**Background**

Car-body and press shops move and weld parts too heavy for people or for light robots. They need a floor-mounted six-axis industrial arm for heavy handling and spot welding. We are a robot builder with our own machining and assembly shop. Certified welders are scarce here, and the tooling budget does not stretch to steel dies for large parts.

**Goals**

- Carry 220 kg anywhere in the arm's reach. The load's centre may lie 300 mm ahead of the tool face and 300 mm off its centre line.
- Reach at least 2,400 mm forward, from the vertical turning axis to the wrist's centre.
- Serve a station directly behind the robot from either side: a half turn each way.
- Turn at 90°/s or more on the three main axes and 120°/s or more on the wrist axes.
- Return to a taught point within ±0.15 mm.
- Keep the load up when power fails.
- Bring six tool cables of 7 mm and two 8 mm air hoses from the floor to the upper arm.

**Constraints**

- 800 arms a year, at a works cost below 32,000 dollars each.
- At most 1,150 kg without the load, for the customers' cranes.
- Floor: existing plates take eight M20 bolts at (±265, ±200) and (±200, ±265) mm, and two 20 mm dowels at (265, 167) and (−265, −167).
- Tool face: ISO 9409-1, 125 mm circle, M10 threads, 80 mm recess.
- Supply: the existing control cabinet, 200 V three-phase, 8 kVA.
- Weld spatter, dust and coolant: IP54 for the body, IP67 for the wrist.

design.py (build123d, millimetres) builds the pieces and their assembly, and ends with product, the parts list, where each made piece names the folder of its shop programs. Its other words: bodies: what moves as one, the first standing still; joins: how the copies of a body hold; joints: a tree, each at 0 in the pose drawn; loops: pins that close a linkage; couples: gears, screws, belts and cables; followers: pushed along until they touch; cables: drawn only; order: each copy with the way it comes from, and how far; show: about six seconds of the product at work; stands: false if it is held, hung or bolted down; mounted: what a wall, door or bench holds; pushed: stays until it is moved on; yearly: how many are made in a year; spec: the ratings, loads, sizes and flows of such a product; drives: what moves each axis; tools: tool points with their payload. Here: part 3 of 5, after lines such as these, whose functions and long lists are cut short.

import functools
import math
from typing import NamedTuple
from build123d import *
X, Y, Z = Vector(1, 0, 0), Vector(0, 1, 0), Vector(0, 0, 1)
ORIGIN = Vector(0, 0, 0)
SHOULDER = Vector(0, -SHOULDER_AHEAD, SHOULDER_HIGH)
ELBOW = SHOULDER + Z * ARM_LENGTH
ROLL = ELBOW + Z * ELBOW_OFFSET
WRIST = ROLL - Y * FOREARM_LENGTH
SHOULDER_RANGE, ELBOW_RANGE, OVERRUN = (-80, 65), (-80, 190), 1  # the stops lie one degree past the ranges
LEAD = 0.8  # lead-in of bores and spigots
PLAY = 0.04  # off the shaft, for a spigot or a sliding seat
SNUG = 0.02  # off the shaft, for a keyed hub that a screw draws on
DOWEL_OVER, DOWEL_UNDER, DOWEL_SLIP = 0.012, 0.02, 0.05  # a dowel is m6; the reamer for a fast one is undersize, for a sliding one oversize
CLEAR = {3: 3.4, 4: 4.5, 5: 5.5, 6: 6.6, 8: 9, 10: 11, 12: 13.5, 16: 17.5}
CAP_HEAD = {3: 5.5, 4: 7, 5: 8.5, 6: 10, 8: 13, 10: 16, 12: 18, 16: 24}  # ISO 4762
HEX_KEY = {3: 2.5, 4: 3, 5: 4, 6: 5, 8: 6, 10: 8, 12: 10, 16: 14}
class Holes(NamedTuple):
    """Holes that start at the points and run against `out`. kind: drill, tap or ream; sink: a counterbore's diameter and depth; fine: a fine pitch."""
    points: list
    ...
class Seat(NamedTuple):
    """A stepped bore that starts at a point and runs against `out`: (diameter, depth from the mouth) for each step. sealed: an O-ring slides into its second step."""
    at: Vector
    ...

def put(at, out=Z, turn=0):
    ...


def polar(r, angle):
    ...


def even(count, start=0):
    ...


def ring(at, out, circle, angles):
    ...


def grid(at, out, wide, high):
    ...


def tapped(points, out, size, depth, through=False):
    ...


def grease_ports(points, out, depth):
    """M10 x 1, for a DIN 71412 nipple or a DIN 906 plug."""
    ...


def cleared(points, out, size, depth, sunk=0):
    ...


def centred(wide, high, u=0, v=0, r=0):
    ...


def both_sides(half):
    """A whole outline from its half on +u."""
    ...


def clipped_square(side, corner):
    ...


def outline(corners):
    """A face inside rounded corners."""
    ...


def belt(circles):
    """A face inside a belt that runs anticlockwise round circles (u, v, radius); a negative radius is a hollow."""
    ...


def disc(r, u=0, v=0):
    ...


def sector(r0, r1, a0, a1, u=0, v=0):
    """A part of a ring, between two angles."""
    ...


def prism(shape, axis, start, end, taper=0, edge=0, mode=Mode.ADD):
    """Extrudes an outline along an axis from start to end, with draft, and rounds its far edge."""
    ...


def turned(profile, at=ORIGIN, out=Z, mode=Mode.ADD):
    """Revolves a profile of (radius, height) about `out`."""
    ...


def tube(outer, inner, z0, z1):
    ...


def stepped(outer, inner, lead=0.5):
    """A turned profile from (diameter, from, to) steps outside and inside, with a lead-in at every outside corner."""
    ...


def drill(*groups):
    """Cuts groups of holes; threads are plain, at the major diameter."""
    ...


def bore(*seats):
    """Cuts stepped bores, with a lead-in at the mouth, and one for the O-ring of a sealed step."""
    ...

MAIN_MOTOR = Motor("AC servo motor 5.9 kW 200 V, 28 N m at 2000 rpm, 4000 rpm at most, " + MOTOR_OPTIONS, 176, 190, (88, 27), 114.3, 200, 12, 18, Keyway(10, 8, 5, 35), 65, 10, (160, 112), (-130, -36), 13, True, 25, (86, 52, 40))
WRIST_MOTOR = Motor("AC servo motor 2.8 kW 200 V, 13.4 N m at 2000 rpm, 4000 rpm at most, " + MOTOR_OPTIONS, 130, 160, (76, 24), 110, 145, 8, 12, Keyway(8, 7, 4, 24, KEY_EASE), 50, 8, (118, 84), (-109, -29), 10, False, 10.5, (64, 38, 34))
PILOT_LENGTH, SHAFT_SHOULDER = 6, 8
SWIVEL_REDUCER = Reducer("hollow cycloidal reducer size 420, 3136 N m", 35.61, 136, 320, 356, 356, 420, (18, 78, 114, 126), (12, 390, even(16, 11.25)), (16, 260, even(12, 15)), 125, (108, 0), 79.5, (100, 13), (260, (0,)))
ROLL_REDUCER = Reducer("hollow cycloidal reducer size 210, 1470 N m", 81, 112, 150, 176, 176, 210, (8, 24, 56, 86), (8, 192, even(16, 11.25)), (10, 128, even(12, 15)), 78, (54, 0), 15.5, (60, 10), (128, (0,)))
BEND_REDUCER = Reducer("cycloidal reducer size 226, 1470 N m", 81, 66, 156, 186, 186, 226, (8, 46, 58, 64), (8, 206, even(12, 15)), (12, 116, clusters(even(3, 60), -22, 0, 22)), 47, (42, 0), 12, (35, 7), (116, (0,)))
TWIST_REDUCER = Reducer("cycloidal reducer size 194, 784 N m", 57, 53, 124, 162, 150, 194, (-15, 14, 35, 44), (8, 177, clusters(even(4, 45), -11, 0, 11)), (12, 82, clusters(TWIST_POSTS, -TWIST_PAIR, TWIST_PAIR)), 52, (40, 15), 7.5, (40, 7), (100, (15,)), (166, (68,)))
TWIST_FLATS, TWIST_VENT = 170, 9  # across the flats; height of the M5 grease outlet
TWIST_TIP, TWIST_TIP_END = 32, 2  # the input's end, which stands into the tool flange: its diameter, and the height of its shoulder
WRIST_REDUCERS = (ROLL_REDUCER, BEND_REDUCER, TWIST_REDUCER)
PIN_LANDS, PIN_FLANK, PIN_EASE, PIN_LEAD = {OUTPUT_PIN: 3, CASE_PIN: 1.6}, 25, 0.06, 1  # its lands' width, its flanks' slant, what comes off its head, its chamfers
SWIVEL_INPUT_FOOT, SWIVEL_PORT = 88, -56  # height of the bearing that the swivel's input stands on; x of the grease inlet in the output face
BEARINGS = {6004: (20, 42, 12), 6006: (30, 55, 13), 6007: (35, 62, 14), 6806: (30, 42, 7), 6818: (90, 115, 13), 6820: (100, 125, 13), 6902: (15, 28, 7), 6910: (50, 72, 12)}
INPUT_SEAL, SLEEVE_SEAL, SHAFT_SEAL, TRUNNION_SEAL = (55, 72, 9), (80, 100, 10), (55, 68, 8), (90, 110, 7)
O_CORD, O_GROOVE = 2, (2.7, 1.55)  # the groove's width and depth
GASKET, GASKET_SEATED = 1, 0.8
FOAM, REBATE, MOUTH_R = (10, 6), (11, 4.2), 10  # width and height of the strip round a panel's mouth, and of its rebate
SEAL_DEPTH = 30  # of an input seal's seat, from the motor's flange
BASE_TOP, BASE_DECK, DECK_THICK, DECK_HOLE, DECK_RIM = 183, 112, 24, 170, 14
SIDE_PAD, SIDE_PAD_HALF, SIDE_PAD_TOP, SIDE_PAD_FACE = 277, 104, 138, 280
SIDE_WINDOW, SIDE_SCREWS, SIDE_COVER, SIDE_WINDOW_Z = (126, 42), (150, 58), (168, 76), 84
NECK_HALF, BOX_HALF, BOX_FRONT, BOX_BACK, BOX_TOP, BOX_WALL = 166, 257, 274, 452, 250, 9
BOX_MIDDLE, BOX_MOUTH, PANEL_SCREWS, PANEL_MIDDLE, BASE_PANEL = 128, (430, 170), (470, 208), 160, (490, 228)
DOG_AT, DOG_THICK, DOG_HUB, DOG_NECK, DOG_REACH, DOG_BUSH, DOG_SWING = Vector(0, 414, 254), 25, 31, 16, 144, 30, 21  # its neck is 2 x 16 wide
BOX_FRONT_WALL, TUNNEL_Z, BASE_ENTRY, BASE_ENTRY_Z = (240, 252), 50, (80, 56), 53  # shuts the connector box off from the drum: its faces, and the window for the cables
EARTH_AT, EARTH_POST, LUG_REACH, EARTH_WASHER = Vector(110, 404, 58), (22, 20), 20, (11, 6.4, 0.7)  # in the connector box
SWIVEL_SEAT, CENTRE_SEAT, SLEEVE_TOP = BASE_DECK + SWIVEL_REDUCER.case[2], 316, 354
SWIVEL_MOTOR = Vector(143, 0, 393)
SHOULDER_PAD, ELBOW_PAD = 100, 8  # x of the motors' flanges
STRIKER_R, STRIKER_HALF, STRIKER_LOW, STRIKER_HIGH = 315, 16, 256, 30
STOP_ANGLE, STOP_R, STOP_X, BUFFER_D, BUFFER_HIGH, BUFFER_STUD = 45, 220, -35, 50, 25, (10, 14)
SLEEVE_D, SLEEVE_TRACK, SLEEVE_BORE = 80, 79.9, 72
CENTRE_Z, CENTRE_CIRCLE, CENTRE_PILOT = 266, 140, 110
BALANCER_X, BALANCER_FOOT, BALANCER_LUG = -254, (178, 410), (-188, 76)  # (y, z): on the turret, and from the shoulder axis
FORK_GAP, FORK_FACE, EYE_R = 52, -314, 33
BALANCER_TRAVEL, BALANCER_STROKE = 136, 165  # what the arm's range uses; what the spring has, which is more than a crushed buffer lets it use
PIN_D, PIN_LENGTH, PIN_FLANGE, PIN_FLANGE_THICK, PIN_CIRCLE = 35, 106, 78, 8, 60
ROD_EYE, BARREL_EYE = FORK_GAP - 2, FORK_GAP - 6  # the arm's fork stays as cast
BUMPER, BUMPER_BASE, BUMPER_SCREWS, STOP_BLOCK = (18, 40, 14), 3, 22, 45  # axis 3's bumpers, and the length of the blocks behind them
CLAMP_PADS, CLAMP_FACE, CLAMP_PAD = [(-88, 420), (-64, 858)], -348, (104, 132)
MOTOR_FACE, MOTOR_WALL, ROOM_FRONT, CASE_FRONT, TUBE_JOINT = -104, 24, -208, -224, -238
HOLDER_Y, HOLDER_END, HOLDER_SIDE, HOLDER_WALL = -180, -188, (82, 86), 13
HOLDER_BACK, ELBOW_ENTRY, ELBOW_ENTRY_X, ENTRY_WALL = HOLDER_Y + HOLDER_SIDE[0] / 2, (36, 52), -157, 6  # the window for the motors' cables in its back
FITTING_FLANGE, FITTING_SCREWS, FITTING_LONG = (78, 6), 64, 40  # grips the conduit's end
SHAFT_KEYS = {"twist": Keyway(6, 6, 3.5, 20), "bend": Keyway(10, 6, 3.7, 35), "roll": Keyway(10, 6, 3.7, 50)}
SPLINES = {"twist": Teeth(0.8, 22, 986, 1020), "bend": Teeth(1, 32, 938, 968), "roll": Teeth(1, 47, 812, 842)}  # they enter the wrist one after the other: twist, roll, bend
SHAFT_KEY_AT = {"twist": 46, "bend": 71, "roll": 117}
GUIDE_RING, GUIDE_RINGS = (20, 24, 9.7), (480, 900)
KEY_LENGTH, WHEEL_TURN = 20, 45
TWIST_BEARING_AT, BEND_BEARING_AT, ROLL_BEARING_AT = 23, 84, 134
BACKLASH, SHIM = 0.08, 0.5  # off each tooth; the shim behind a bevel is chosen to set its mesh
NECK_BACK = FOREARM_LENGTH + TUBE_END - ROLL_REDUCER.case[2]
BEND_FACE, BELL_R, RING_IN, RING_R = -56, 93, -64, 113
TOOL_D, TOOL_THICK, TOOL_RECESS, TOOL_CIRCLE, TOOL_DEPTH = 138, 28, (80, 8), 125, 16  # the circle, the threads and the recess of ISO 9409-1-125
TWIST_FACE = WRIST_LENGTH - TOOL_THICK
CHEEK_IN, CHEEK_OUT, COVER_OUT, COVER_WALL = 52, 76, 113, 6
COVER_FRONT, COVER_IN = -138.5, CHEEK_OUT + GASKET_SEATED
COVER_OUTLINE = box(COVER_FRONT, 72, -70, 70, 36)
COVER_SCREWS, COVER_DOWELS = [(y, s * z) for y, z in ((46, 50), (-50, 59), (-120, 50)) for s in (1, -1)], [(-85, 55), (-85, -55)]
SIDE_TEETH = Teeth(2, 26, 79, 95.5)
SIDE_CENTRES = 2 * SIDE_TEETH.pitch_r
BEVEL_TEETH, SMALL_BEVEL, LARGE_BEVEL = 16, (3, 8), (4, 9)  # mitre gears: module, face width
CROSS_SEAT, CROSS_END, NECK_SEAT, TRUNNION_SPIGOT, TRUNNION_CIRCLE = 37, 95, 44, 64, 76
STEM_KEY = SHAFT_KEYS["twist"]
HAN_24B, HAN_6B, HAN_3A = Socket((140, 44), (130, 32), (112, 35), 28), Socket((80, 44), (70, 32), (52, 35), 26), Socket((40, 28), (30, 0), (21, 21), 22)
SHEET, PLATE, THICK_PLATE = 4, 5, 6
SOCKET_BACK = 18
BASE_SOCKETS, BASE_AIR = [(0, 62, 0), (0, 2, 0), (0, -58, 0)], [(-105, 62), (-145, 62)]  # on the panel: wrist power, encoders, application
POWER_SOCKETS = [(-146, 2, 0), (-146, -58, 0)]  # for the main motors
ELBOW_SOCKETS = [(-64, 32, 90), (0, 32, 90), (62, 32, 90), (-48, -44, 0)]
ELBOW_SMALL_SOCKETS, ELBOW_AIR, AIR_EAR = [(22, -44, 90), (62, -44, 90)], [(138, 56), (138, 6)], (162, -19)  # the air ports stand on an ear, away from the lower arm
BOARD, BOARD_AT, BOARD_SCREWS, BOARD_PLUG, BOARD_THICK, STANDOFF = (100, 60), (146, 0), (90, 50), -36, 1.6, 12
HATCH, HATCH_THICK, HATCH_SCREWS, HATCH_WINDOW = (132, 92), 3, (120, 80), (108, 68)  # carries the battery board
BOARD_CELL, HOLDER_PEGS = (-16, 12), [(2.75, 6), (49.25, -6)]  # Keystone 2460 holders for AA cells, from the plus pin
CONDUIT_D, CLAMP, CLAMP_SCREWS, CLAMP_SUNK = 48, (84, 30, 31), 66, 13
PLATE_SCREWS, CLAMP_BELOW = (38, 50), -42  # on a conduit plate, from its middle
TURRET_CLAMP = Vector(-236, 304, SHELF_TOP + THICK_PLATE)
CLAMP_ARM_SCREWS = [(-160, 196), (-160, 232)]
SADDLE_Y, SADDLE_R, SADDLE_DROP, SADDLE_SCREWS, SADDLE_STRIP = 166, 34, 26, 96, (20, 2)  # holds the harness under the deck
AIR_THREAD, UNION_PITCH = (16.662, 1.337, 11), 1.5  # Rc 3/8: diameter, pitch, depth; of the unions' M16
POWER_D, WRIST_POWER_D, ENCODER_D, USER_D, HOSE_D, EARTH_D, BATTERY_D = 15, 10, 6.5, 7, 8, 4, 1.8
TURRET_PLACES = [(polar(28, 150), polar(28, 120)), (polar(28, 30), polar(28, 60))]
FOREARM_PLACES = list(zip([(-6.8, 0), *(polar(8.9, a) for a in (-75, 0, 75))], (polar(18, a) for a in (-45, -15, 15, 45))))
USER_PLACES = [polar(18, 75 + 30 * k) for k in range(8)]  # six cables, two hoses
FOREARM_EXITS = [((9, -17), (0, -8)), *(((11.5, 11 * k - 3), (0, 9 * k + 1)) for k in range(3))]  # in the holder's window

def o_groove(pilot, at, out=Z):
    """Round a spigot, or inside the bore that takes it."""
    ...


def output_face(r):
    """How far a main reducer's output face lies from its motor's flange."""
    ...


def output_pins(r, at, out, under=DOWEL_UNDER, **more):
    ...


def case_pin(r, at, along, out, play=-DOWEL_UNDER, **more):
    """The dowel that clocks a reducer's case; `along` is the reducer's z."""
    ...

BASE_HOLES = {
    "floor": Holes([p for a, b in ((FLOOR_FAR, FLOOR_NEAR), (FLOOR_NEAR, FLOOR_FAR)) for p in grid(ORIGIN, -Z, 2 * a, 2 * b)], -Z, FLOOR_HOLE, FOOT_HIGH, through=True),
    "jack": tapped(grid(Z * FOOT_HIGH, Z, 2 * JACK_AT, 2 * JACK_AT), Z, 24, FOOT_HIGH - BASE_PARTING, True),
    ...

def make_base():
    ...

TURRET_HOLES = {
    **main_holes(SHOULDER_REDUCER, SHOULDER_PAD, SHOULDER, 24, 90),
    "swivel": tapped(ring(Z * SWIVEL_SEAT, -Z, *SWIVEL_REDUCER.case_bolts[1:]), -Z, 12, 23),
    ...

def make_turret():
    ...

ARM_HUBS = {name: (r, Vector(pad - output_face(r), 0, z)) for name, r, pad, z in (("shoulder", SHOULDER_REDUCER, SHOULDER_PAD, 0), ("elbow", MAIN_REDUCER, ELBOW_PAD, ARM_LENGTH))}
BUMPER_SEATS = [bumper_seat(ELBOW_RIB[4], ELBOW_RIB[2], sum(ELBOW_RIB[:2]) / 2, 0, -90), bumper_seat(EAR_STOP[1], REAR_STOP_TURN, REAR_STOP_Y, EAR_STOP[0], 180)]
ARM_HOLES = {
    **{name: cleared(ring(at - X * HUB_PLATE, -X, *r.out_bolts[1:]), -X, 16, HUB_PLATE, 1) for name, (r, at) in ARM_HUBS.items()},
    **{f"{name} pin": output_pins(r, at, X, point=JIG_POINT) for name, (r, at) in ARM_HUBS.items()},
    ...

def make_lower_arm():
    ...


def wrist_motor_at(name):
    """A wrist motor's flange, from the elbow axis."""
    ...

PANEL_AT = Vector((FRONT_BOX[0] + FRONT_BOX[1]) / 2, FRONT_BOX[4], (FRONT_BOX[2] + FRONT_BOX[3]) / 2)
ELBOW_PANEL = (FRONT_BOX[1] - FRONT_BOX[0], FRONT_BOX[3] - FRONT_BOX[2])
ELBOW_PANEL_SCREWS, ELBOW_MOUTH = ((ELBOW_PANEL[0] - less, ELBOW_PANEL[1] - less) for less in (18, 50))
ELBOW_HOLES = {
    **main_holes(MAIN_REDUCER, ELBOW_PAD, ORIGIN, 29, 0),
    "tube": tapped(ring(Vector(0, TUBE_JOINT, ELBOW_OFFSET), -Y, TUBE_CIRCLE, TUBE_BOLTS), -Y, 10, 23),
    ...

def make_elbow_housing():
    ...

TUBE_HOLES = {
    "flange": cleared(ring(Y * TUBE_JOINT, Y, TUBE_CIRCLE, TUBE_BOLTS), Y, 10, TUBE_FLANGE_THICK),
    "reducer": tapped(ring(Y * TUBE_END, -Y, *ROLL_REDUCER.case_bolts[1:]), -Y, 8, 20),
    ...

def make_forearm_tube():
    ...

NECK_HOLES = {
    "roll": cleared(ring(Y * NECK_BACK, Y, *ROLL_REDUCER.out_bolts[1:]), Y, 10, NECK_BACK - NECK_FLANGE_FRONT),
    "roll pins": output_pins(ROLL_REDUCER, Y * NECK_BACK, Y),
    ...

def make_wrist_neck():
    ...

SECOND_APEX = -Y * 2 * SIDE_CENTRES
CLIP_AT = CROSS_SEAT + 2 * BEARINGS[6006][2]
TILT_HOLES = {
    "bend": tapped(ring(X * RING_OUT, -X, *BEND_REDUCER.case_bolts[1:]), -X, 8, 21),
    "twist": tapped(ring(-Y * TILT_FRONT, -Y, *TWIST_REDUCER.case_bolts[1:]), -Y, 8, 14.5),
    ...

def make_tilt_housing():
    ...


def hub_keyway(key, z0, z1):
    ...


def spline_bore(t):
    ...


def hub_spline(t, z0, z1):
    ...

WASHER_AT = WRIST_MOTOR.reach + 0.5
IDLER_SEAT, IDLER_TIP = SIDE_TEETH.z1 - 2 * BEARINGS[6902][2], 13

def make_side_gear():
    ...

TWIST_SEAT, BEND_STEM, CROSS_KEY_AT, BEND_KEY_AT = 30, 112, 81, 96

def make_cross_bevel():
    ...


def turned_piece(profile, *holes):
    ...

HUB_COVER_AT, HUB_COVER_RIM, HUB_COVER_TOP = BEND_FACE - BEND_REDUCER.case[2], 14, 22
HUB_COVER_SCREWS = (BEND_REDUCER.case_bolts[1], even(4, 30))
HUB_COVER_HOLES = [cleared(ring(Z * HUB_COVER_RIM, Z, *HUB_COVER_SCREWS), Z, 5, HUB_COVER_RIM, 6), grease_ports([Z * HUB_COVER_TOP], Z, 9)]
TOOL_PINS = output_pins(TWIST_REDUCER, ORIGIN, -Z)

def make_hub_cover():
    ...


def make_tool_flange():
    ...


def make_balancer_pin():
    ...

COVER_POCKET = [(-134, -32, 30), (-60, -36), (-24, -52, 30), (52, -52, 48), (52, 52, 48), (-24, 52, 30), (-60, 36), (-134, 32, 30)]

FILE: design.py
IDLER_AT, IDLER_BOSS, IDLER_FOOT, COVER_EDGE = -Y * SIDE_CENTRES, 19, 30, 3
COVER_HOLES = [cleared([Vector(COVER_OUT, *p) for p in COVER_SCREWS], X, 6, COVER_OUT - COVER_IN, 7), Holes([Vector(COVER_IN, *p) for p in COVER_DOWELS], -X, 6 + DOWEL_SLIP, 12, "ream"),
               Holes([IDLER_AT + X * SIDE_TEETH.z1], -X, IDLER_TIP, COVER_OUT - 4.5 - SIDE_TEETH.z1, "ream")]


def make_gear_cover():
    with BuildPart() as cover:
        prism(COVER_OUTLINE, "x", COVER_IN, COVER_OUT, edge=COVER_EDGE)
        prism(COVER_POCKET, "x", COVER_IN, COVER_OUT - COVER_WALL, mode=Mode.SUBTRACT)
        turned([(0, SIDE_TEETH.z1), (IDLER_BOSS / 2, SIDE_TEETH.z1), (IDLER_BOSS / 2, SIDE_TEETH.z1 + 2), (IDLER_FOOT / 2, SIDE_TEETH.z1 + 2), (IDLER_FOOT / 2, COVER_OUT - 1), (0, COVER_OUT - 1)], IDLER_AT, X)
        drill(*COVER_HOLES)
    return cover.part


class Plate(NamedTuple):
    """A flat piece: its thickness, its outline, its windows, its round holes (u, v, diameter), and what is drilled afterwards."""
    thick: float
    shape: list
    windows: list = ()
    holes: list = ()
    drilled: list = ()


def plate(p):
    with BuildPart() as piece:
        prism(p.shape, "z", 0, p.thick)
        for window in p.windows:
            prism(window, "z", 0, p.thick, mode=Mode.SUBTRACT)
        for u, v, d in p.holes:
            prism(disc(d / 2, u, v), "z", 0, p.thick, mode=Mode.SUBTRACT)
        drill(*p.drilled)
    return piece.part


def socket_screws(socket, u, v, turn):
    along, across = socket.screws
    return [Vector(u, v, SHEET) + Vector(a * along / 2, b * across / 2).rotate(Axis.Z, turn) for a in (1, -1) for b in ((1, -1) if across else (0,))]


def socket_window(socket, u, v, turn):
    return centred(*(socket.cut[::-1] if turn else socket.cut), u, v, 2)


def corner_holes(wide, high, d, u=0, v=0):
    return [(p.X + u, p.Y + v, d) for p in grid(ORIGIN, Z, wide, high)]


BASE_SOCKET_SCREWS = [p for s in BASE_SOCKETS + POWER_SOCKETS for p in socket_screws(HAN_24B, *s)]
ELBOW_SOCKET_SCREWS = [p for s in ELBOW_SOCKETS for p in socket_screws(HAN_6B, *s)]
ELBOW_SMALL_SCREWS = [p for s in ELBOW_SMALL_SOCKETS for p in socket_screws(HAN_3A, *s)]
STANDOFFS = grid(Z * HATCH_THICK, Z, *BOARD_SCREWS)
HATCH_HOLES = [(i * HATCH_SCREWS[0] / 2, j * HATCH_SCREWS[1] / 2, CLEAR[4]) for i in (1, 0, -1) for j in (1, 0, -1) if i or j]
HATCH_THREADS = tapped([Vector(BOARD_AT[0] + u, BOARD_AT[1] + v, SHEET) for u, v, _ in HATCH_HOLES], Z, 4, SHEET, True)
CONNECTOR_PANEL = Plate(SHEET, centred(*BASE_PANEL, r=8), [*(socket_window(HAN_24B, *s) for s in BASE_SOCKETS + POWER_SOCKETS), centred(*HATCH_WINDOW, *BOARD_AT, 4)],
                        [*corner_holes(*PANEL_SCREWS, CLEAR[6]), *corner_holes(PANEL_MIDDLE, PANEL_SCREWS[1], CLEAR[6]), *((*p, 16.5) for p in BASE_AIR)],
                        [tapped(BASE_SOCKET_SCREWS, Z, 4, SHEET, True), HATCH_THREADS])
BATTERY_HATCH = Plate(HATCH_THICK, centred(*HATCH, r=6), holes=HATCH_HOLES, drilled=[Holes(STANDOFFS, Z, 4.2, HATCH_THICK, through=True)])
HATCH_GASKET = Plate(GASKET, BATTERY_HATCH.shape, [centred(*HATCH_WINDOW, r=4)], HATCH_HOLES)
COVER_GASKET = Plate(GASKET, COVER_OUTLINE, [COVER_POCKET], [(*p, CLEAR[6]) for p in COVER_SCREWS + COVER_DOWELS])
PANEL_U, PANEL_V = (size / 2 for size in ELBOW_PANEL)
APPLICATION_PANEL = Plate(SHEET, [(-PANEL_U, -PANEL_V, 6), (PANEL_U, -PANEL_V, 6), (PANEL_U, AIR_EAR[1], 6), (*AIR_EAR, 6), (AIR_EAR[0], PANEL_V, 6), (-PANEL_U, PANEL_V, 6)],
                          [*(socket_window(HAN_6B, *s) for s in ELBOW_SOCKETS), *(socket_window(HAN_3A, *s) for s in ELBOW_SMALL_SOCKETS)],
                          [*corner_holes(*ELBOW_PANEL_SCREWS, CLEAR[6]), *((*p, 16.5) for p in ELBOW_AIR)], [tapped(ELBOW_SOCKET_SCREWS, Z, 4, SHEET, True), tapped(ELBOW_SMALL_SCREWS, Z, 3, SHEET, True)])
INSPECTION_COVER = Plate(SHEET, centred(*SIDE_COVER, r=8), holes=corner_holes(*SIDE_SCREWS, CLEAR[6]))
CONDUIT_PLATE = Plate(PLATE, centred(*CLAMP_PAD, r=10), holes=[(s * u, v, CLEAR[6]) for u, v in (PLATE_SCREWS, (CLAMP_SCREWS / 2, CLAMP_BELOW)) for s in (1, -1)])
CLAMP_ARM = Plate(THICK_PLATE, [(-182, 180, 10), (-140, 180, 10), (-140, 268, 20), (-206, 350, 12), (-256, 350, 12), (-256, 256, 8), (-182, 256, 8)], holes=[(*p, CLEAR[8]) for p in CLAMP_ARM_SCREWS],
                  drilled=[tapped([Vector(TURRET_CLAMP.X, TURRET_CLAMP.Y + s * CLAMP_SCREWS / 2, THICK_PLATE) for s in (1, -1)], Z, 6, THICK_PLATE, True)])
# With the dog on a sleeve, a flank of its tail lies flat on the turret's striker. It bears the drive's peak of 27 kN; in a crash its neck bends at 50 kN, and it is replaced.
DOG_FLANK, DOG_OFFSET = math.radians(DOG_SWING + OVERRUN), STRIKER_HALF + DOG_AT.Y * math.sin(math.radians(OVERRUN))
DOG_WAIST, DOG_TAIL = (DOG_NECK * math.cos(DOG_FLANK) + DOG_OFFSET) / math.sin(DOG_FLANK), (DOG_REACH * math.sin(DOG_FLANK) - DOG_OFFSET) / math.cos(DOG_FLANK)
SWING_DOG = Plate(DOG_THICK, both_sides([(DOG_TAIL, -DOG_REACH, 4), (DOG_NECK, -DOG_WAIST, 10), (DOG_NECK, -52, 30), (DOG_HUB, -14, 30), (DOG_HUB, DOG_HUB, 28)]), holes=[(0, 0, DOG_BUSH + 1)])
BATTERY_BOARD = Plate(BOARD_THICK, centred(*BOARD), holes=corner_holes(*BOARD_SCREWS, 3.2),
                      drilled=[Holes([Vector(BOARD_CELL[0] + u, s * BOARD_CELL[1] + v, BOARD_THICK) for u, v in HOLDER_PEGS for s in (1, -1)], Z, 2.64, BOARD_THICK, through=True)])


def make_connector_panel():
    return plate(CONNECTOR_PANEL)


def make_battery_hatch():
    return plate(BATTERY_HATCH)


def make_hatch_gasket():
    return plate(HATCH_GASKET)


def make_cover_gasket():
    return plate(COVER_GASKET)


def make_application_panel():
    return plate(APPLICATION_PANEL)


def make_inspection_cover():
    return plate(INSPECTION_COVER)


def make_conduit_plate():
    return plate(CONDUIT_PLATE)


def make_clamp_arm():
    return plate(CLAMP_ARM)


def make_swing_dog():
    return plate(SWING_DOG)


def make_battery_board():
    return plate(BATTERY_BOARD)


# ======== Bought pieces. Standard parts have their standards' sizes; motors, reducers and the gas spring have those of their class

@functools.cache
def make_cap_screw(d, length):
    """ISO 4762"""
    r = CAP_HEAD[d] / 2
    with BuildPart() as screw:
        turned([(0, -length), (d / 2 - 0.4, -length), (d / 2, 0.4 - length), (d / 2, 0), (r, 0), (r, 0.9 * d), (r - 0.1 * d, d), (0, d)])
        prism(hexagon(HEX_KEY[d]), "z", d, 0.45 * d, mode=Mode.SUBTRACT)
    return screw.part


@functools.cache
def make_button_screw(d, length):
    """ISO 7380"""
    with BuildPart() as screw:
        turned([(0, -length), (d / 2 - 0.4, -length), (d / 2, 0.4 - length), (d / 2, 0), (0.875 * d, 0), (0.875 * d, 0.1 * d), (0.7 * d, 0.45 * d, d / 2), (0.4 * d, 0.55 * d), (0, 0.55 * d)])
        prism(hexagon(0.625 * d), "z", 0.55 * d, 0.1 * d, mode=Mode.SUBTRACT)
    return screw.part


def hexagon(flats):
    return [polar(flats / math.sqrt(3), a) for a in even(6)]


@functools.cache
def make_plug(d, length):
    """DIN 906, or ISO 4026"""
    with BuildPart() as plug:
        turned(stepped([(d, -length, 0)], []))
        prism(hexagon(d / 2), "z", 0, -0.4 * length, mode=Mode.SUBTRACT)
    return plug.part


@functools.cache
def make_grease_nipple():
    """DIN 71412 A"""
    with BuildPart() as nipple:
        turned([(1, -6), (5, -6), (5, 0), (3.2, 4), (2.4, 6.5), (3.25, 8.5), (2, 11), (1, 11)])
        prism((outline(hexagon(11)) - disc(1)).face(), "z", 0, 3.5)
    return nipple.part


@functools.cache
def make_ring(outer, inner, thick):
    """A washer."""
    return turned_piece(tube(outer, inner, 0, thick))


STANDOFF_THREAD = tapped([Z * STANDOFF], Z, 3, 8)


@functools.cache
def make_standoff():
    """Blind and self-clinching."""
    return turned_piece(tube(4.2, 0, 0, STANDOFF), STANDOFF_THREAD)


def make_earth_lug():
    """DIN 46234; its barrel points to -x."""
    with BuildPart() as lug:
        prism(belt([(0, 0, 5.5), (-14, 0, 2)]), "z", 0, 1)
        prism(disc(2.8, 0, 3), "x", -12, -LUG_REACH)
        prism(disc(3.25), "z", 0, 1, mode=Mode.SUBTRACT)
    return lug.part


@functools.cache
def make_dowel(d, length):
    """ISO 2338, or hardened to ISO 8734"""
    return turned_piece(stepped([(d, 0, length)], [], d / 10))


@functools.cache
def make_diamond_pin(size):
    """Its shank is pressed in. Its head bears on two lands along y, and has room along x, toward the spigot."""
    shank, d, length, land = size[0] + DOWEL_OVER, size[0] - PIN_EASE, size[1], PIN_LANDS[size]
    lean = math.tan(math.radians(PIN_FLANK))
    tip = land / 2 + math.sqrt(d ** 2 - land ** 2) / 2 * lean
    with BuildPart() as pin:
        turned(stepped([(shank, 0, length / 2), (d, length / 2, length)], [], PIN_LEAD))
        for side in (1, -1):
            prism([(side * x, y) for x, y in ((tip, 0), (tip - d / 2 * lean, d / 2), (d, d / 2), (d, -d / 2), (tip - d / 2 * lean, -d / 2))], "z", length / 2, length, mode=Mode.SUBTRACT)
    return pin.part


@functools.cache
def make_key(key):
    """DIN 6885 A, lying in its seat."""
    with BuildPart() as piece:
        with BuildSketch(Plane.YZ) as slot:
            SlotOverall(KEY_LENGTH, key[0], rotation=90)
        extrude(slot.sketch, key[1], dir=X)
    return piece.part


def raceway(number, gap=0):
    """The inner ring's outside, with its groove."""
    d, outer, wide = BEARINGS[number]
    land = d / 2 + 0.16 * (outer - d) + gap
    return [(land, 0.25 * wide + gap), (land - 0.07 * (outer - d), wide / 2, 0.2 * wide - gap), (land, 0.75 * wide - gap)]


@functools.cache
def make_inner_ring(number):
    (d, _, wide), groove = BEARINGS[number], raceway(number)
    return turned_piece([(d / 2 + 0.4, 0), (groove[0][0], 0), *groove, (groove[0][0], wide), (d / 2 + 0.4, wide), (d / 2, wide - 0.4), (d / 2, 0.4)])


@functools.cache
def make_outer_ring(number):
    """Its balls and cage are drawn as one ring with it"""
    d, outer, wide = BEARINGS[number]
    groove, land = raceway(number, 0.04), (outer - 0.3 * (outer - d)) / 2
    balls = groove[0][0]
    return turned_piece([(balls, 0.5), (land, 0.5), (land, 0), (outer / 2 - 0.3, 0), (outer / 2, 0.3), (outer / 2, wide - 0.3), (outer / 2 - 0.3, wide), (land, wide), (land, wide - 0.5), (balls, wide - 0.5), *groove[::-1]])


@functools.cache
def make_lip_seal(size):
    """DIN 3760 A; its lip is drawn into the shaft."""
    r, outer, wide = size[0] / 2, size[1] / 2, size[2]
    return turned_piece([(outer, 0), (outer, wide), (outer - 2, wide), (outer - 2, 2), (r + 3.5, 2), (r + 3, wide - 1.5), (r + 1, wide - 1.5), (r - 0.2, wide - 3), (r + 1.2, 2), (r + 1.2, 0)])


@functools.cache
def make_o_ring(hole, cord=O_CORD):
    with BuildPart() as seal:
        Torus((hole + cord) / 2, cord / 2)
    return seal.part


def on_spigot(pilot):
    """The bore of an O-ring that lies in a groove round a spigot."""
    return pilot - 2 * O_GROOVE[1]


def in_bore(pilot):
    return pilot + 2 * (O_GROOVE[1] - O_CORD)


@functools.cache
def make_foam_frame(size):
    """A strip stuck round a mouth, at its free height."""
    gap = (REBATE[0] - FOAM[0]) / 2
    with BuildPart() as strip:
        for off, mode in ((gap + FOAM[0], Mode.ADD), (gap, Mode.SUBTRACT)):
            prism(centred(size[0] + 2 * off, size[1] + 2 * off, r=MOUTH_R + off), "z", -REBATE[1], FOAM[1] - REBATE[1], mode=mode)
    return strip.part


def make_circlip(c):
    with BuildPart() as clip:
        radii = (c.groove / 2 - c.wide, c.groove / 2 - 0.05) if c.groove > c.bore else (c.groove / 2 + 0.05, c.groove / 2 + c.wide)
        prism(sector(*radii, 15, 345), "z", 0, c.thick)
    return clip.part


def motor_section(m):
    """The frame, notched at its corners for the screws."""
    half = m.side / 2 - 1
    corner = [(half, 0.63 * half, 3), (0.68 * half, 0.68 * half, 0.1 * half), (0.63 * half, half, 3)]
    return [(*polar(math.hypot(u, v), math.degrees(math.atan2(v, u)) + a), r) for a in even(4) for u, v, r in corner]


def motor_plugs(m):
    """The mouths of the power and encoder plugs, and the way that they face."""
    if m.side_plugs:
        return Vector(m.side / 2 + 50, 0, 22 - m.length), Vector(m.cap[0] / 2 + 24, 0, -m.length - 14), X
    return Vector(m.side / 2 - 14, 0, -m.length - 22), Vector(14, 0, -m.length - m.cap[1] - 12), -Z


def plug_profile(d, length):
    return [(0, -length), (d / 2 - 2, -length), (d / 2 - 2, -0.6 * length), (d / 2, -0.6 * length), (d / 2, -0.25 * length), (d / 2 - 3, -0.2 * length), (d / 2 - 4, 0), (0, 0)]


@functools.cache
def make_motor_frame(m):
    power, _, way = motor_plugs(m)
    with BuildPart() as housing:
        prism(clipped_square(m.side, 0.075 * m.side), "z", 0, -m.flange)
        prism(motor_section(m), "z", -m.flange, -m.length)
        turned(stepped([(m.pilot - PLAY, -1, PILOT_LENGTH)], []))
        o_groove(m.pilot, Z * PILOT_LENGTH / 2)
        bore(Seat(-Z * m.length, -Z, [(m.cap[0] - 6, m.length)], 0))
        turned(tube(m.stator[0], 0, 8 - m.length, m.stack[1] + m.end_turns + 1), mode=Mode.SUBTRACT)
        prism(disc(m.key.shaft / 2 + 4), "z", -1, PILOT_LENGTH, mode=Mode.SUBTRACT)
        turned(plug_profile(40, 52) if m.side_plugs else plug_profile(24, 23), power, way)
        drill(cleared(ring(ORIGIN, Z, m.circle, even(4, 45)), Z, m.screw, m.flange))
    return housing.part


@functools.cache
def make_motor_stator(m):
    (outer, inner), (z0, z1) = m.stator, m.stack
    back, front = z0 - m.end_turns, z1 + m.end_turns
    return turned_piece(stepped([(outer - 10, back, z0), (outer, z0, z1), (outer - 10, z1, front)], [(inner + 8, back, z0), (inner, z0, z1), (inner + 8, z1, front)], 1.5))


@functools.cache
def make_motor_rotor(m):
    journal, (z0, z1) = m.key.shaft + 5 - PLAY, m.stack
    with BuildPart() as rotor:
        turned(stepped([(12, -m.length - 14, -m.length), (journal, -m.length, z0), (m.stator[1] - 2, z0, z1), (journal, z1, SHAFT_SHOULDER), (m.key.shaft - SNUG, SHAFT_SHOULDER, m.reach)], []))
        if m.recess:
            outer, inner, deep = m.recess
            for z in (z0, z1 - deep):
                turned(tube(outer, inner, z, z + deep), mode=Mode.SUBTRACT)
        prism(centred(m.key.width - SNUG, m.reach - 22, 0, m.reach / 2 + 3, m.key.width / 2 - 0.5), "x", m.key.floor, m.key.floor + m.key.height)
        drill(tapped([Z * m.reach], Z, m.end_screw, 2.2 * m.end_screw))
    return rotor.part


@functools.cache
def make_motor_bearing(m):
    return turned_piece(stepped([(m.cap[0] - 6, 0, 16)], [(m.key.shaft + 5, 0, 16)]))


@functools.cache
def make_motor_brake(m):
    z0 = 8 - m.length
    return turned_piece(stepped([(m.stator[0], z0, z0 + 0.15 * m.length), (m.stator[0] - 12, z0 + 0.15 * m.length, z0 + 0.19 * m.length)],
                                [(m.cap[0] - 6, z0, z0 + 8), (m.key.shaft + 7, z0 + 8, z0 + 0.19 * m.length)]))


@functools.cache
def make_motor_encoder(m):
    return turned_piece(stepped([(m.cap[0] - 6, -m.length - 4, -m.length), (m.cap[0] - 20, -m.length - 17, -m.length - 4)][::-1], [(12.1, -m.length - 17, -m.length - 1), (m.key.shaft + 8, -m.length - 1, -m.length)]))

@functools.cache
def make_motor_cap(m):
    (d, high), (_, plug, way) = m.cap, motor_plugs(m)
    with BuildPart() as cap:
        turned([(0, -m.length - high), (d / 2 - 1, -m.length - high, 4), (d / 2, -m.length), (d / 2 - 3, -m.length), (d / 2 - 3, 3 - m.length - high), (0, 3 - m.length - high)])
        turned(plug_profile(20, 26) if m.side_plugs else plug_profile(18, 13), plug, way)
    return cap.part


def reducer_zones(r):
    """Heights: the discs' front and back, the planets' front; then the main bearings' width and outside diameter."""
    return round(0.36 * r.length), round(0.62 * r.length), r.length - max(round(0.1 * r.length), 7), round(0.13 * r.length), (r.carrier + r.pilot) // 2 + 1


INPUT_LIP = 3


def input_bearing_heights(r):
    return (SWIVEL_INPUT_FOOT,) if r is SWIVEL_REDUCER else (INPUT_LIP, reducer_zones(r)[2] - 1 - INPUT_LIP - r.journal[1])


def input_steps(r, start, end):
    """The outside of an input that runs in the reducer's own bearings."""
    (d, wide), (front, back), planets = r.journal, input_bearing_heights(r), reducer_zones(r)[2]
    return [(d - PLAY, start, front + wide), (d + 5, front + wide, back), (d - PLAY, back, planets), (r.hollow - 2, planets, end)]


def crank_places(r):
    return [polar(r.cranks[0], a) for a in even(3, r.cranks[1])]


def carrier_posts(r, grow=0):
    return [sector(r.hollow / 2 + 6 - grow, r.carrier / 2 - 3 + grow, a - 33 - grow, a + 33 + grow) for a in even(3, r.cranks[1] + 60)]


def case_holes(r):
    size, circle, angles = r.case_bolts
    sunk = 8.5 if r in (ROLL_REDUCER, TWIST_REDUCER) else 0
    return cleared(ring(Z * r.case[1], -Z, circle, angles), -Z, size, r.case[2] - r.case[1], sunk)


def carrier_holes(r):
    """Tapped from the output face, or drilled through for screws from the input side."""
    size, circle, angles = r.out_bolts
    points = ring(ORIGIN, Z, circle, angles)
    return cleared(points, -Z, size, r.length) if r is BEND_REDUCER else tapped(points, -Z, size, 2 * size - 2)


TWIST_OUTLET = tapped([Vector(0, TWIST_REDUCER.nose / 2, TWIST_VENT)], Y, 5, 13, True)
SWIVEL_INLET = grease_ports([X * SWIVEL_PORT], -Z, reducer_zones(SWIVEL_REDUCER)[0])
COVER_THREADS = tapped(ring(Z * BEND_REDUCER.case[2], Z, *HUB_COVER_SCREWS), Z, 5, BEND_REDUCER.case[2] - BEND_REDUCER.case[1], True)


@functools.cache
def make_reducer_case(r):
    (front, a, b, back), race = r.case, reducer_zones(r)[4]
    lip = max(front, 5)
    with BuildPart() as case:
        turned(stepped([(r.nose - PLAY, front, a), (r.flange, a, b), (r.pilot - PLAY, b, back)], [*([(TOOL_D + 1, front, lip)] if front < lip else []), (r.carrier + 0.4, lip, lip + 1), (race, lip + 1, back)], LEAD))
        if r is TWIST_REDUCER:
            prism(centred(TWIST_FLATS, TWIST_FLATS), "z", front, back, mode=Mode.INTERSECT)
            drill(TWIST_OUTLET)
        if r is BEND_REDUCER:
            drill(COVER_THREADS)
        o_groove(r.pilot, Z * o_ring_at(r))
        drill(case_holes(r), case_pin(r, Z * a, Z, -Z, PLAY) if r is BEND_REDUCER else case_pin(r, Z * b, Z, Z, PLAY))
    return case.part


def o_ring_at(r):
    return min(r.case[2] + 6, (r.case[2] + r.case[3]) / 2)


@functools.cache
def make_reducer_carrier(r):
    front, back, planets, _, _ = reducer_zones(r)
    with BuildPart() as carrier:
        turned(stepped([(r.carrier - PLAY, 0, front)], [(SLEEVE_D if r is SWIVEL_REDUCER else r.hollow, 0, front)], LEAD))
        turned(tube(r.carrier - PLAY, r.hollow, back, planets - 1))
        for z0, z1 in ((0, INPUT_LIP), (planets - 1 - INPUT_LIP, planets - 1)) if r in WRIST_REDUCERS else ():
            turned(tube(r.hollow + 2, r.journal[0] + 4, z0, z1))
        if r is SWIVEL_REDUCER:
            turned(tube(r.hollow + 2, r.hollow - 7, back, SWIVEL_INPUT_FOOT))
            drill(SWIVEL_INLET)
        for post in carrier_posts(r):
            prism(post, "z", front, back)
        for u, v in crank_places(r):
            prism(disc(0.06 * r.carrier, u, v), "z", 0.75 * front, planets, mode=Mode.SUBTRACT)
        drill(carrier_holes(r), output_pins(r, ORIGIN, Z, -PLAY)._replace(out=-Z))
    return carrier.part


@functools.cache
def make_reducer_disc(r):
    front, back, _, _, race = reducer_zones(r)
    with BuildPart() as lobed:
        turned(tube(race - 1, r.hollow + 2, 0, (back - front) / 2 - 1))
        for window in [*carrier_posts(r, 2), *(disc(0.06 * r.carrier, u, v) for u, v in crank_places(r))]:
            prism(window, "z", 0, back, mode=Mode.SUBTRACT)
    return lobed.part


@functools.cache
def make_reducer_crank(r):
    front, _, planets, _, _ = reducer_zones(r)
    return turned_piece(stepped([(0.12 * r.carrier, 0.75 * front, planets), (2 * r.cranks[0] - r.hollow + 1, planets, r.length)], []))


@functools.cache
def make_reducer_bearing(r):
    wide, race = reducer_zones(r)[3:]
    return turned_piece(stepped([(race, 0, wide)], [(r.carrier + 0.02, 0, wide)]))


@functools.cache
def make_input_bearing(r):
    return turned_piece(stepped([(r.hollow, 0, r.journal[1])], [(r.journal[0], 0, r.journal[1])]))


def input_gear(outer, inner, key=None, keyed=(), holes=()):
    with BuildPart() as gear:
        turned(stepped(outer, inner))
        if key:
            hub_keyway(key, *keyed)
        drill(*holes)
    return gear.part


SWIVEL_INPUT_TOP = CENTRE_Z - BASE_DECK
SWIVEL_INPUT_HOLES = tapped(ring(Z * SWIVEL_INPUT_TOP, Z, CENTRE_CIRCLE, even(8, 22.5)), Z, 8, 14, True)


def make_swivel_input():
    """It stands on its own bearing and carries the centre gear, whose bearing holds it down."""
    top, foot, (d, wide), planets = SWIVEL_INPUT_TOP, SWIVEL_INPUT_FOOT, SWIVEL_REDUCER.journal, reducer_zones(SWIVEL_REDUCER)[2]
    return input_gear([(d - PLAY, foot, foot + wide), (d + 8, foot + wide, planets), (SWIVEL_REDUCER.hollow - 2, planets, top - 14), (164, top - 14, top), (CENTRE_PILOT - PLAY, top, top + 5)],
                      [(SLEEVE_D + 8, foot, top + 5)], holes=[SWIVEL_INPUT_HOLES])


def make_main_input(r):
    start, end, floor = r.case[2], output_face(r) - SHAFT_SHOULDER, output_face(r) - MAIN_MOTOR.reach - 1
    return input_gear([(INPUT_SEAL[0], start, end)], [(CLEAR[10], start, floor), (MAIN_MOTOR.key.shaft, floor, end)], MAIN_MOTOR.key, (floor, end))


def make_roll_input():
    t, (start, mouth, end) = SPLINES["roll"], (66, 109, 115)
    with BuildPart() as gear:
        add(input_gear(input_steps(ROLL_REDUCER, INPUT_LIP, end), [(44, INPUT_LIP, start), (spline_bore(t), start, mouth), (51, mouth, end)]))
        hub_spline(t, start, end)
    return gear.part


def make_bend_input():
    start, end = NECK_SEAT + BEND_FACE, BEND_STEM + BEND_FACE + 0.5
    return input_gear(input_steps(BEND_REDUCER, start, BEND_REDUCER.length), [(STEM_KEY.shaft, start, end), (30, end, BEND_REDUCER.length)], STEM_KEY, (start, end))


def make_twist_input():
    apex = TWIST_FACE + SECOND_APEX.Y
    start, step, end = apex - CROSS_END - 0.5, apex - CLIP_AT, apex - CROSS_SEAT
    return input_gear([(TWIST_TIP, start, TWIST_TIP_END), *input_steps(TWIST_REDUCER, TWIST_TIP_END, end)], [(STEM_KEY.shaft, start, step), (BEARINGS[6006][0] + 0.05, step, end)], STEM_KEY, (start, step))


def spring_eye(wide):
    prism(disc(EYE_R), "x", -wide / 2, wide / 2)
    prism(disc(19), "z", 20, 104)
    prism(disc(PIN_D / 2), "x", -FORK_GAP, FORK_GAP, mode=Mode.SUBTRACT)


PISTON_FLOOR = 120
ROD_END = round(math.dist(BALANCER_FOOT, (SHOULDER.Y + BALANCER_LUG[0], SHOULDER.Z + BALANCER_LUG[1])) - PISTON_FLOOR - BALANCER_STROKE)


def make_spring_barrel():
    with BuildPart() as barrel:
        spring_eye(BARREL_EYE)
        turned([(0, 100), (20, 100), (42, 112), (45, 112), (45, 124), (44, 124), (44, 380), (25.04, 380), (25.04, PISTON_FLOOR), (0, PISTON_FLOOR)])
        prism(Pos(0, 150) * outline(hexagon(14)), "x", -40, -54)  # the charging valve under its cap
    return barrel.part


def make_spring_rod():
    """With the ribbed boot that the barrel slides into."""
    ribs = [p for z in range(130, 350, 28) for p in ((48, z), (53, z + 14))]
    with BuildPart() as rod:
        spring_eye(ROD_EYE)
        turned([(0, 100), (20, 100), (48, 112), *ribs, (48, 354), (50, 354), (50, 368), (45, 368), (45, 120), (25, 120), (25, ROD_END), (0, ROD_END)])
    return rod.part


@functools.cache
def make_buffer():
    d, length = BUFFER_STUD
    return turned_piece([(0, -length), (d / 2, -length), (d / 2, 0), (BUFFER_D / 2, 0), (BUFFER_D / 2, BUFFER_HIGH, 3), (0, BUFFER_HIGH)])


BUMPER_HOLES = cleared(ring(Z * BUMPER[2], Z, BUMPER_SCREWS, (90, 270)), Z, 5, BUMPER[2], BUMPER[2] - BUMPER_BASE)


@functools.cache
def make_bumper():
    """Polyurethane on a steel base."""
    with BuildPart() as bumper:
        prism(centred(*BUMPER[:2], r=3), "z", 0, BUMPER[2], edge=1.5)
        drill(BUMPER_HOLES)
    return bumper.part


FITTING_HOLES = cleared(grid(Z * FITTING_FLANGE[1], Z, FITTING_SCREWS, FITTING_SCREWS), Z, 6, FITTING_FLANGE[1])


def make_conduit_fitting():
    side, thick = FITTING_FLANGE
    with BuildPart() as fitting:
        prism(centred(side, side, r=7), "z", 0, thick)
        turned(stepped([(60, thick, 18), (66, 18, FITTING_LONG)], [], 1.5))
        bore(Seat(Z * FITTING_LONG, Z, [(CONDUIT_D + 0.5, FITTING_LONG)]))
        drill(FITTING_HOLES)
    return fitting.part


def make_entry_plate(window, r, wall, cables):
    """It is pushed into a window, and a membrane grips each cable (u, v, diameter)."""
    with BuildPart() as entry:
        prism(centred(window[0] + 8, window[1] + 8, r=r + 4), "z", 0, 3)
        prism(centred(window[0] + 0.4, window[1] + 0.4, r=r + 0.2), "z", 0, -wall)
        for u, v, d in cables:
            prism(disc(d / 2 - 0.3, u, v), "z", 3, -wall, mode=Mode.SUBTRACT)
    return entry.part


def motor_cables(places, mains):
    """(u, v, diameter) of motors' cables; the first so many are main motors."""
    return [(*p, d) for k, pair in enumerate(places) for p, d in zip(pair, (POWER_D if k < mains else WRIST_POWER_D, ENCODER_D))]


def make_base_entry():
    cables = [*motor_cables(TURRET_PLACES + FOREARM_PLACES, 3), *((*p, USER_D if k < 6 else HOSE_D) for k, p in enumerate(USER_PLACES))]
    return make_entry_plate(BASE_ENTRY, 8, BOX_FRONT_WALL[1] - BOX_FRONT_WALL[0], [(u, BASE_ENTRY_Z - TUNNEL_Z - v, d) for u, v, d in cables])


def make_elbow_entry():
    return make_entry_plate(ELBOW_ENTRY, 3, ENTRY_WALL, [(u, -v, d) for u, v, d in motor_cables(FOREARM_EXITS, 1)])


@functools.cache
def make_socket(s):
    """A bulkhead housing with its insert and its locking lever."""
    hood = (s.screws[0] - (10 if s.screws[1] else 7), s.flange[1] - 1)
    with BuildPart() as socket:
        prism(centred(*s.flange, r=4), "z", 0, 4)
        prism(centred(*hood, r=4), "z", 4, s.high)
        prism(centred(hood[0] - 7, hood[1] - 7, r=2), "z", s.high, s.high - 9, mode=Mode.SUBTRACT)
        prism(centred(hood[0] - 16, hood[1] - 16, r=1), "z", s.high - 9, s.high - 2)
        prism(centred(s.cut[0] - 2, s.cut[1] - 2, r=2), "z", 0, -SOCKET_BACK)
        prism(centred(0.7 * hood[0], 6, 0, hood[1] / 2 + 2, 2), "z", 10, s.high - 4)
        drill(cleared([p + Z * (4 - SHEET) for p in socket_screws(s, 0, 0, 0)], Z, 4 if s.screws[1] else 3, 4))
    return socket.part


@functools.cache
def make_air_port():
    """A bulkhead union M16 x 1.5 with an Rc 3/8 socket; the hose is pushed into its back."""
    with BuildPart() as port:
        prism(hexagon(22), "z", 0, 14)
        prism(disc(8), "z", 0, -14)
        bore(Seat(Z * 14, Z, [(AIR_THREAD[0], AIR_THREAD[2]), (8, 28)]))
    return port.part


def make_air_nut():
    """ISO 4035"""
    with BuildPart() as nut:
        prism((outline(hexagon(24)) - disc(8)).face(), "z", 0, 8)
    return nut.part


@functools.cache
def make_grommet(r, wall):
    """Its groove is drawn into the hole that it lines."""
    return turned_piece([(r - 3.5, -wall - 3), (r - 1, -wall - 3), (r + 1, -wall), (r + 0.2, -wall), (r + 0.2, 0), (r + 4, 0), (r + 4, 3, 2), (r - 3.5, 3, 2)])


def make_harness_saddle():
    """DIN 1593; its feet lie on z = 0 and the harness runs along y."""
    (wide, thick), foot = SADDLE_STRIP, SADDLE_SCREWS / 2 + 9
    inside, outside = (belt([(0, -wide, r), (0, SADDLE_DROP, r)]) for r in (SADDLE_R, SADDLE_R + thick))
    with BuildPart() as saddle:
        prism(outside, "y", -wide / 2, wide / 2)
        prism(centred(2 * foot, wide, r=4), "z", 0, thick)
        prism(inside, "y", -wide, wide, mode=Mode.SUBTRACT)
        split(bisect_by=Plane.XY)
        drill(cleared([Vector(s * SADDLE_SCREWS / 2, 0, thick) for s in (1, -1)], Z, 6, thick))
    return saddle.part


@functools.cache
def make_clamp_half():
    """DIN 3015; the conduit runs along y, at the height of the half."""
    wide, long, high = CLAMP
    with BuildPart() as half:
        prism(centred(wide, long, r=4), "z", 0, high)
        prism(disc(CONDUIT_D / 2, 0, high), "y", -long, long, mode=Mode.SUBTRACT)
        drill(cleared([X * s * CLAMP_SCREWS / 2 for s in (1, -1)], -Z, 6, high, CLAMP_SUNK))
    return half.part


# ======== Where the pieces stand

def heads(holes, lift=0, at=Location()):
    """The places of the screws for a group of holes: on its spot faces, or `lift` above its mouths."""
    return [at * put(p + holes.out * (lift - (holes.sink[1] if holes.sink else 0)), holes.out) for p in holes.points]


AT_SHOULDER, AT_ELBOW, AT_ROLL, AT_WRIST = Pos(SHOULDER), Pos(ELBOW), Pos(ROLL), Pos(WRIST)
MAIN_SHAFTS = [put(SWIVEL_MOTOR, -Z), put(SHOULDER + X * SHOULDER_PAD, -X), put(ELBOW + X * ELBOW_PAD, -X)]
MAIN_MOTORS = [at * Rot(0, 0, turn) for at, turn in zip(MAIN_SHAFTS, (-90, 0, 90))]
WRIST_AXES = ("roll", "bend", "twist")
WRIST_SHAFTS = [put(ELBOW + wrist_motor_at(name), -Y) for name in WRIST_AXES]
WRIST_MOTORS = [at * Rot(0, 0, turn) for at, turn in zip(WRIST_SHAFTS, (180, 180, -90))]
AT_SWIVEL_REDUCER = put(Z * BASE_DECK)
AT_MAIN_REDUCERS = AT_SHOULDER_REDUCER, AT_ELBOW_REDUCER = [put(SHOULDER + at, X) for _, at in ARM_HUBS.values()]
AT_ROLL_REDUCER, AT_BEND_REDUCER, AT_TWIST_REDUCER = put(WRIST + Y * NECK_BACK, Y), put(WRIST + X * BEND_FACE, -X), put(WRIST - Y * TWIST_FACE, Y)
HALF_TOOTH = 180 / BEVEL_TEETH
AT_SHAFTS = put(ROLL + Y * MOTOR_FACE, -Y, WHEEL_TURN)
AT_NECK_BEVELS, AT_BEND_GEAR = put(WRIST, Y, -WHEEL_TURN), put(WRIST, -X, HALF_TOOTH)
AT_CROSS = [put(WRIST, X, HALF_TOOTH), put(WRIST + SECOND_APEX, X, HALF_TOOTH), put(WRIST + SECOND_APEX, -Y)]
AT_IDLER = put(WRIST + IDLER_AT, X, 180 / SIDE_TEETH.count - HALF_TOOTH)
AT_TRUNNION, AT_HUB_COVER, AT_TOOL = put(WRIST, X), put(WRIST + X * HUB_COVER_AT, -X), put(WRIST - Y * TWIST_FACE, -Y)
SPRING_FOOT, SPRING_HEAD = Vector(BALANCER_X, *BALANCER_FOOT), SHOULDER + Vector(BALANCER_X, *BALANCER_LUG)
SPRING_WAY = (SPRING_HEAD - SPRING_FOOT).normalized()
AT_PINS = [put(Vector(FORK_FACE, p.Y, p.Z), -X) for p in (SPRING_FOOT, SPRING_HEAD)]
AT_BASE_PANEL, AT_ELBOW_PANEL = put(Vector(0, BOX_BACK, BOX_MIDDLE), Y), put(ELBOW + PANEL_AT, -Y)
AT_SIDE_COVER, AT_HATCH = put(Vector(-SIDE_PAD_FACE, 0, SIDE_WINDOW_Z), -X), AT_BASE_PANEL * Pos(*BOARD_AT, SHEET + GASKET_SEATED)
AT_BOARD = AT_HATCH * put(Z * (HATCH_THICK - STANDOFF), -Z)
AT_CONDUIT_PLATES = [put(SHOULDER + Vector(CLAMP_FACE, y, z), -X, turn) for (y, z), turn in zip(CLAMP_PADS, (180, 0))]
AT_CLAMPS = [put(TURRET_CLAMP, Z, 90), *(at * Pos(0, CLAMP_BELOW, PLATE) for at in AT_CONDUIT_PLATES)]
CLAMP_HEADS = [Pos(s * CLAMP_SCREWS / 2, 0, 2 * CLAMP[2] - CLAMP_SUNK) for s in (1, -1)]
AT_BASE_AIR, AT_ELBOW_AIR = ([at * Pos(*p, SHEET) for p in ports] for at, ports in ((AT_BASE_PANEL, BASE_AIR), (AT_ELBOW_PANEL, ELBOW_AIR)))
HOLDER = ROLL + Vector(HOLDER_END, HOLDER_Y, 0)
AT_FITTING, AT_BUMPERS = put(HOLDER, -X), [AT_SHOULDER * put(*seat) for seat in BUMPER_SEATS]


def up(z):
    return Pos(0, 0, z)


def cranks(r, at):
    return [at * Pos(p) * make_reducer_crank(r) for p in crank_places(r)]


def discs(r, at):
    front, back = reducer_zones(r)[:2]
    return [at * up(z) * make_reducer_disc(r) for z in (front, (front + back) / 2 + 1)]


def main_bearings(r, at):
    front, back, _, wide, _ = reducer_zones(r)
    return [at * up(z) * make_reducer_bearing(r) for z in (front - wide, back)]


def input_bearings(r, at):
    return [at * up(z) * make_input_bearing(r) for z in input_bearing_heights(r)]


def through_bolts(r, at):
    return [at * put(p + Z * (reducer_zones(r)[2] - 1)) for p in carrier_holes(r).points]


def shim(name, at, seat):
    outside, hole, thick = SHIMS[name]
    return at * up(seat - thick) * make_ring(outside, hole + 0.1, thick)


def face_ring(seal, at):
    return at * up(seal.cord / 2 - seal.depth) * make_o_ring(seal.bore, seal.cord)


def keyed(name):
    return AT_SHAFTS * Pos(SHAFT_KEYS[name].floor, 0, SHAFT_KEY_AT[name])


WASHER = (28, 9, 3)  # ISO 7094 M8
END_WASHERS = [*(at * up(WASHER_AT) for at in WRIST_SHAFTS), AT_BEND_GEAR * up(BEND_STEM + 0.5), *(at * up(CROSS_END + 0.5) for at in AT_CROSS), AT_SHAFTS * put(Z * TWIST_BEARING_AT, -Z)]
SHIMS = {"Large shim": (62, 50, SHIM), "Small shim": (36, 30, SHIM), "Stem shim": (28, 20, SHIM)}
GUIDE_RING_D = GUIDE_RING[1] - 0.2
BEARING_PLACES = {
    6820: [up(CENTRE_SEAT)],
    6004: [AT_SHAFTS * up(TWIST_BEARING_AT)],
    6007: [AT_SHAFTS * up(BEND_BEARING_AT)],
    6910: [AT_SHAFTS * up(ROLL_BEARING_AT), *(AT_NECK_BEVELS * up(NECK_SEAT + k * BEARINGS[6910][2]) for k in (0, 1))],
    6806: [AT_NECK_BEVELS * up(TWIST_SEAT + k * BEARINGS[6806][2]) for k in (0, 1)],
    6006: [at * up(CROSS_SEAT + k * BEARINGS[6006][2]) for at in AT_CROSS[:2] for k in (0, 1)],
    6818: [AT_TRUNNION * up(CHEEK_OUT - 2 - BEARINGS[6818][2])],
    6902: [AT_IDLER * up(IDLER_SEAT + k * BEARINGS[6902][2]) for k in (0, 1)],
}
NIPPLES = [(SWIVEL_INLET, AT_SWIVEL_REDUCER), (TURRET_HOLES["grease"], Location()), (ELBOW_HOLES["grease"], AT_ELBOW), (ELBOW_HOLES["case grease"], AT_ELBOW), (NECK_HOLES["grease"], AT_WRIST)]
PLUGS = [*heads(TURRET_HOLES["swivel grease"]), *heads(ARM_HOLES["grease"], at=AT_SHOULDER), heads(ELBOW_HOLES["case grease"], at=AT_ELBOW)[1], *heads(HUB_COVER_HOLES[1], at=AT_HUB_COVER), *heads(TUBE_HOLES["grease"], at=AT_ROLL)]
OUTPUT_PINS = [(NECK_HOLES["roll pins"], AT_WRIST), (NECK_HOLES["bend pins"], AT_WRIST), (TOOL_PINS, AT_TOOL, TWIST_REDUCER.pins[1][0]), (BASE_HOLES["reducer pin"], Location()), (ARM_HOLES["shoulder pin"], AT_SHOULDER), (ARM_HOLES["elbow pin"], AT_SHOULDER)]
CASE_PINS = [(TURRET_HOLES["swivel pin"], Location()), (TURRET_HOLES["reducer pin"], Location()), (ELBOW_HOLES["reducer pin"], AT_ELBOW), (ELBOW_HOLES["tube pin"], AT_ELBOW), (TUBE_HOLES["reducer pin"], AT_ROLL),
             (TILT_HOLES["bend pin"], AT_WRIST), (TILT_HOLES["twist pin"], AT_WRIST, -TWIST_REDUCER.clock[1][0])]


def diamond_pin(size, holes, place, turn=0):
    """It is turned so that its lands lie along its circle."""
    return heads(holes, -size[1] / 2, place)[0] * Rot(0, 0, turn) * make_diamond_pin(size)


if __name__ == "__main__":
    cross_bevel, side_gear, balancer_pin, conduit_plate, air_nut = make_cross_bevel(), make_side_gear(), make_balancer_pin(), make_conduit_plate(), make_air_nut()
    assembly = Compound(children=[
        Location() * make_base(),  # Base-1
        Location() * make_turret(),  # Turret-1
        AT_SHOULDER * make_lower_arm(),  # Lower arm-1
        AT_ELBOW * make_elbow_housing(),  # Elbow housing-1
        AT_ROLL * make_forearm_tube(),  # Forearm tube-1
        AT_WRIST * make_wrist_neck(),  # Wrist neck-1
        AT_WRIST * make_tilt_housing(),  # Tilt housing-1
        AT_WRIST * make_gear_cover(),  # Gear cover-1
        AT_HUB_COVER * make_hub_cover(),  # Hub cover-1
        AT_TOOL * make_tool_flange(),  # Tool flange-1

        *[at * make_motor_frame(MAIN_MOTOR) for at in MAIN_MOTORS],  # Main motor frame
        *[at * make_motor_stator(MAIN_MOTOR) for at in MAIN_MOTORS],  # Main motor stator
        *[at * make_motor_rotor(MAIN_MOTOR) for at in MAIN_SHAFTS],  # Main motor rotor
        *[at * up(z) * make_motor_bearing(MAIN_MOTOR) for at in MAIN_MOTORS for z in (-17, -MAIN_MOTOR.length)],  # Main motor bearing
        *[at * make_motor_brake(MAIN_MOTOR) for at in MAIN_MOTORS],  # Main motor brake

        *[at * make_motor_encoder(MAIN_MOTOR) for at in MAIN_MOTORS],  # Main motor encoder
        *[at * make_motor_cap(MAIN_MOTOR) for at in MAIN_MOTORS],  # Main motor cap
        *[at * up(PILOT_LENGTH / 2) * make_o_ring(on_spigot(MAIN_MOTOR.pilot)) for at in MAIN_MOTORS],  # Main motor O-ring
        *[at * put(p - Z * MAIN_MOTOR.flange, -Z) * make_cap_screw(12, 35) for at in MAIN_MOTORS for p in ring(ORIGIN, Z, MAIN_MOTOR.circle, even(4, 45))],  # Main motor screw
        *[at * up(SEAL_DEPTH - INPUT_SEAL[2]) * make_lip_seal(INPUT_SEAL) for at in MAIN_SHAFTS],  # Input seal
        *[at * make_motor_frame(WRIST_MOTOR) for at in WRIST_MOTORS],  # Wrist motor frame
        *[at * make_motor_stator(WRIST_MOTOR) for at in WRIST_MOTORS],  # Wrist motor stator
        *[at * make_motor_rotor(WRIST_MOTOR) for at in WRIST_SHAFTS],  # Wrist motor rotor
        *[at * up(z) * make_motor_bearing(WRIST_MOTOR) for at in WRIST_MOTORS for z in (-17, -WRIST_MOTOR.length)],  # Wrist motor bearing
        *[at * make_motor_brake(WRIST_MOTOR) for at in WRIST_MOTORS],  # Wrist motor brake
        *[at * make_motor_encoder(WRIST_MOTOR) for at in WRIST_MOTORS],  # Wrist motor encoder
        *[at * make_motor_cap(WRIST_MOTOR) for at in WRIST_MOTORS],  # Wrist motor cap
        *[at * up(PILOT_LENGTH / 2) * make_o_ring(on_spigot(WRIST_MOTOR.pilot)) for at in WRIST_MOTORS],  # Wrist motor O-ring
        *[at * put(p - Z * WRIST_MOTOR.flange, -Z) * make_cap_screw(8, 25) for at in WRIST_MOTORS for p in ring(ORIGIN, Z, WRIST_MOTOR.circle, even(4, 45))],  # Wrist motor screw

        AT_SWIVEL_REDUCER * make_reducer_case(SWIVEL_REDUCER),  # Swivel reducer case-1
        AT_SWIVEL_REDUCER * make_reducer_carrier(SWIVEL_REDUCER),  # Swivel reducer carrier-1
        AT_SWIVEL_REDUCER * make_swivel_input(),  # Swivel reducer input-1
        *discs(SWIVEL_REDUCER, AT_SWIVEL_REDUCER),  # Swivel reducer disc
        *cranks(SWIVEL_REDUCER, AT_SWIVEL_REDUCER),  # Swivel reducer crank
        *main_bearings(SWIVEL_REDUCER, AT_SWIVEL_REDUCER),  # Swivel output bearing
        *input_bearings(SWIVEL_REDUCER, AT_SWIVEL_REDUCER),  # Swivel input bearing
        AT_SWIVEL_REDUCER * up(o_ring_at(SWIVEL_REDUCER)) * make_o_ring(on_spigot(SWIVEL_REDUCER.pilot)),  # Swivel O-ring-1
        *[at * make_cap_screw(12, 55) for at in heads(case_holes(SWIVEL_REDUCER), at=AT_SWIVEL_REDUCER)],  # Swivel case screw
